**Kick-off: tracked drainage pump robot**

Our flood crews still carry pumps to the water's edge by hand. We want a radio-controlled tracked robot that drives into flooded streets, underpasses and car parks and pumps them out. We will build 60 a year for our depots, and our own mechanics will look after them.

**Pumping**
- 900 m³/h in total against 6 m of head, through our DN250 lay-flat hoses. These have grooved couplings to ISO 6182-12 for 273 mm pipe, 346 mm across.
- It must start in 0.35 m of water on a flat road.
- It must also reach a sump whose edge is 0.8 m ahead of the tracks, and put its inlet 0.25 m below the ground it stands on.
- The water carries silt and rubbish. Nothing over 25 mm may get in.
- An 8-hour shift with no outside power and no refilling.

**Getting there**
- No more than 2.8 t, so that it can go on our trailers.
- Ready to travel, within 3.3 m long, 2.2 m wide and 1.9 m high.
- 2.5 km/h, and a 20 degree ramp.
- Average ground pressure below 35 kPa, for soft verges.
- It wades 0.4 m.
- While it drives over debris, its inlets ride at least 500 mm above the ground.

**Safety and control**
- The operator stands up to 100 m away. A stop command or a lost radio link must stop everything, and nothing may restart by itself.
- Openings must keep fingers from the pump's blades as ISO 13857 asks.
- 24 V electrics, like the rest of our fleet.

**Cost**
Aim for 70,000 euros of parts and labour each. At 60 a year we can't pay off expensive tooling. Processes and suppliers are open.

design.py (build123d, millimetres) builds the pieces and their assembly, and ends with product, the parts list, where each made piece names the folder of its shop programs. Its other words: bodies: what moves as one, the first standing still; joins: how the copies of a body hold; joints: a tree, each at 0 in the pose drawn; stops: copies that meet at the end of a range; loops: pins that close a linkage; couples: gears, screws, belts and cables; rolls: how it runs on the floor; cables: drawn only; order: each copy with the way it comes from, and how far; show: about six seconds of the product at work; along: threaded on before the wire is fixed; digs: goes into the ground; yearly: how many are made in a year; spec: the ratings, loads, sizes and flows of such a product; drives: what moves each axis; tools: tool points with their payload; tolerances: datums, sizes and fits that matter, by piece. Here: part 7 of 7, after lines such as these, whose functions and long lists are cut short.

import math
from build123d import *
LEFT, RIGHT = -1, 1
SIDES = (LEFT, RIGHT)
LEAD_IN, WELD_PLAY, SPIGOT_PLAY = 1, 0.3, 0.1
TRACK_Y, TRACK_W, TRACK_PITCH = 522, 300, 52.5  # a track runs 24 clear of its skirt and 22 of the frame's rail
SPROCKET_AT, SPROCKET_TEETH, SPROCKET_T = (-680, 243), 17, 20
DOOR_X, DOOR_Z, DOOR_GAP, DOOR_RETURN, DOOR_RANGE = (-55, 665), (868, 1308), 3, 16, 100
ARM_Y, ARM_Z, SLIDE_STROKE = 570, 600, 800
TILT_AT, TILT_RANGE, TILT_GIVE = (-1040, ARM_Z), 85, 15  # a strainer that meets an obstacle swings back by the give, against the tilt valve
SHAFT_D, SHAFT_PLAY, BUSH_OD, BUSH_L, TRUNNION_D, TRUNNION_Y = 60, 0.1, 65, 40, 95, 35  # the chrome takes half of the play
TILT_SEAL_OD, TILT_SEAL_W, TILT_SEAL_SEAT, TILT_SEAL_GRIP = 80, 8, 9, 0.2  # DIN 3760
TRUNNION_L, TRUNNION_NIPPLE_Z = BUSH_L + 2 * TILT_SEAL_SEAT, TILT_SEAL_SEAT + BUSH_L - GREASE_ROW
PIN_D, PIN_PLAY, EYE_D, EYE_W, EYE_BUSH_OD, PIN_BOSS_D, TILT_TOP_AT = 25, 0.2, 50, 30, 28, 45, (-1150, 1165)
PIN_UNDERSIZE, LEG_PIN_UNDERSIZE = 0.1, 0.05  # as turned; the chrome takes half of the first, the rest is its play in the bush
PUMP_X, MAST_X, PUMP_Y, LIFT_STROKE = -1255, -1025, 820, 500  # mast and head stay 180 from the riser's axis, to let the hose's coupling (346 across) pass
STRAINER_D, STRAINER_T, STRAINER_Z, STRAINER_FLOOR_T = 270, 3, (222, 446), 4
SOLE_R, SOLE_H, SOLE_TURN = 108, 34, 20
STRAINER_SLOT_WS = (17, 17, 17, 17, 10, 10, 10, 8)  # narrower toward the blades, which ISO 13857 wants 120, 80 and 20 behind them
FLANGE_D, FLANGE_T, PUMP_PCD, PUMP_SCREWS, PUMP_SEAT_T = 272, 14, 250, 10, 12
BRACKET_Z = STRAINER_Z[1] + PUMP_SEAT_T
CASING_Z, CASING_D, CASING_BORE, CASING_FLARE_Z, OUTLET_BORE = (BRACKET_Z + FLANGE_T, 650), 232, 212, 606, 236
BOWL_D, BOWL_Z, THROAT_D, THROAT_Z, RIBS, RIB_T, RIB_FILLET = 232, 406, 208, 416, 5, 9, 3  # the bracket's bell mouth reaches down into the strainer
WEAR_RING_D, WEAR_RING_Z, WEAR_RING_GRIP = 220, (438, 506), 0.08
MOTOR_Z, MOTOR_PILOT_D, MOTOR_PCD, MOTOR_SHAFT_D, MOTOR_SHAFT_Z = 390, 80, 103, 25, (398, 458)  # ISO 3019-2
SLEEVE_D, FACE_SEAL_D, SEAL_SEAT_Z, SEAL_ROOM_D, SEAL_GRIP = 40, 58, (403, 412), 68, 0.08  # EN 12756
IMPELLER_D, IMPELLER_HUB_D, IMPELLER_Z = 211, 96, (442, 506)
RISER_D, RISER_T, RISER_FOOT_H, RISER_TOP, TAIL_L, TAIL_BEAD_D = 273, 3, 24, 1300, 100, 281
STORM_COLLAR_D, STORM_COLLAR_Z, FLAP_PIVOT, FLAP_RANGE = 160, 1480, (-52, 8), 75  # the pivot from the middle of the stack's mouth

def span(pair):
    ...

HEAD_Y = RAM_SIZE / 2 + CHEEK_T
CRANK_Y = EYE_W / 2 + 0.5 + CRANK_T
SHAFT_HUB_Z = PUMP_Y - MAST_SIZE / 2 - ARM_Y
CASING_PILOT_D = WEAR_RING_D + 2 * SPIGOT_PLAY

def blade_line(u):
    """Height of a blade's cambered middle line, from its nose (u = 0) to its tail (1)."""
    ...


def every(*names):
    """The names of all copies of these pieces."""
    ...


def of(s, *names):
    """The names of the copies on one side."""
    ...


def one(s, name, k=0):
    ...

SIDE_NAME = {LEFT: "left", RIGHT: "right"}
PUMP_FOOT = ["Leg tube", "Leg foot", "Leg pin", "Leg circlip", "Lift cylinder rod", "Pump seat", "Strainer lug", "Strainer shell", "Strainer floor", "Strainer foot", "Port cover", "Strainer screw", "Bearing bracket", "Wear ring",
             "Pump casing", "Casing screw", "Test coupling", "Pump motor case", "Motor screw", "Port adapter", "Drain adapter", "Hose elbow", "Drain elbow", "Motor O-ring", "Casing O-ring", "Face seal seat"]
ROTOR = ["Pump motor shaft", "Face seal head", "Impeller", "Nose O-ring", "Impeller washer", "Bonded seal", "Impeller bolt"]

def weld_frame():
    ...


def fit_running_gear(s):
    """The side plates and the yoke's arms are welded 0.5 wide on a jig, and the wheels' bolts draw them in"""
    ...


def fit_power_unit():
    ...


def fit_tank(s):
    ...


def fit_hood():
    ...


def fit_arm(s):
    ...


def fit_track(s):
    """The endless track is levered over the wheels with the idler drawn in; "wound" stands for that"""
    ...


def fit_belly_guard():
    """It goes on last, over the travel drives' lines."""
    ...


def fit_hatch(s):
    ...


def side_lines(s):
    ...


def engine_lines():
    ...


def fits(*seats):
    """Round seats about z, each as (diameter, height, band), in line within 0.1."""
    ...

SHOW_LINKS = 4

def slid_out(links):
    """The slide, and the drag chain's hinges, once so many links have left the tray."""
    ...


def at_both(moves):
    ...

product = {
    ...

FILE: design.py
    "stops": [{"joint": f"{SIDE_NAME[s]} {name}", "at": at, "between": of(s, f"{name.title()} cylinder rod", f"{name.title()} cylinder barrel")}
              for s in SIDES for name, end in (("slide", SLIDE_STROKE), ("lift", LIFT_STROKE)) for at in (0, end)]
             + [{"joint": f"{SIDE_NAME[s]} tilt", "at": at, "between": [one(s, "Crank arm"), stop]} for s in SIDES for at, stop in zip((-TILT_GIVE, TILT_RANGE), of(s, "Crank stop"))]
             + [{"joint": "rain flap", "at": 0, "between": ["Rain flap-1", "Exhaust stack-1"]}]
             + [{"joint": f"{SIDE_NAME[s]} door", "at": DOOR_RANGE, "between": of(s, "Gas strut rod", "Gas strut tube")} for s in SIDES],
    "rolls": {"along": [-1, 0, 0], "wheels": []},
    "tools": [{"on": one(s, "Hose tail"), "at": [PUMP_X, s * PUMP_Y, RISER_TOP], "payload_kg": 130} for s in SIDES],  # 41 kg of water in the pump, the coupling, and 1.5 m of full hose
    "digs": every(*PUMP_FOOT, *ROTOR),
    "cables": [*side_lines(LEFT), *side_lines(RIGHT), *engine_lines()],
    "order": [*weld_frame(), *fit_running_gear(LEFT), *fit_running_gear(RIGHT), *fit_power_unit(), *fit_tank(LEFT), *fit_tank(RIGHT), *fit_hood(), *fit_arm(LEFT), *fit_arm(RIGHT),
              *fit_track(LEFT), *fit_track(RIGHT), *fit_hatch(LEFT), *fit_hatch(RIGHT), *fit_belly_guard()],
    "show": [
        {"move": {**at_both({"tilt": TILT_RANGE}), "rain flap": FLAP_RANGE}, "seconds": 0.8},
        {"move": {**at_both({"track": 360}), "roll": SPROCKET_TEETH * TRACK_PITCH, "engine": 720}, "seconds": 1.2},
        *({"move": at_both({**slid_out(k), "tilt": TILT_RANGE * (1 - k / SHOW_LINKS)}), "seconds": 0.35, "steady": True} for k in range(1, SHOW_LINKS + 1)),
        {"move": at_both({"lift": STRAINER_Z[0] - SOLE_H}), "seconds": 0.7},
        {"move": {**at_both({"impeller": 1440}), "engine": 2160}, "seconds": 1, "steady": True},
        {"move": at_both({"lift": 0}), "seconds": 0.5},
        *({"move": at_both(slid_out(k)), "seconds": 0.2, "steady": True} for k in reversed(range(SHOW_LINKS))),
    ],
    "tolerances": {  # the tilt's bushes, and the chain of fits that sets the impeller's 0.5 of tip gap
        "Trunnion": fits((BUSH_OD, TRUNNION_L / 2, "H7"), *((TILT_SEAL_OD, z, "H8") for z in (TILT_SEAL_SEAT / 2, TRUNNION_L - TILT_SEAL_SEAT / 2))),
        "Tilt shaft": fits((SHAFT_D - SHAFT_PLAY, SHAFT_HUB_Z + TRUNNION_Y + TRUNNION_L / 2, "js7")),
        "Crank hub": fits((SHAFT_D, TRUNNION_Y, "H8")),
        "Head pin": fits((PIN_D - PIN_UNDERSIZE, HEAD_Y, "js8")),
        "Crank pin": fits((PIN_D - PIN_UNDERSIZE, CRANK_Y, "js8")),
        "Bearing bracket": fits((MOTOR_PILOT_D, MOTOR_Z + 5, "H7"), (FACE_SEAL_D, SEAL_SEAT_Z[0] + 4, "H8"), (WEAR_RING_D, BRACKET_Z, "H7"), (BOWL_D - SPIGOT_PLAY, STRAINER_Z[1], "h9")),
        "Wear ring": fits((WEAR_RING_D + WEAR_RING_GRIP, span(WEAR_RING_Z) / 2, "js7"), (CASING_BORE, span(WEAR_RING_Z) / 2, "H8")),
        "Pump casing": fits((CASING_PILOT_D, CASING_Z[0] + FLANGE_T, "H8")),
        "Impeller": fits((MOTOR_SHAFT_D, IMPELLER_Z[0], "H7"), (SLEEVE_D, SEAL_SEAT_Z[1], "h8"), (IMPELLER_D, blade_line(0.625), "h9")),
        "together": [["Crank hub", "Tilt shaft"]],
    },
    # The deck is open, so the robot wades 0.5 m.
    "spec": {"grams": 2500000, "size": [2900, None, None], "volts": 24, "use": "vehicle, outdoor, wet",
             "flows": [{"of": "water", "bar": 1.5, "in": [PUMP_X - 85, s * PUMP_Y + 25, THROAT_Z], "out": [PUMP_X, s * PUMP_Y, RISER_TOP - 10], "bore": STRAINER_SLOT_WS[0]} for s in SIDES]},
}
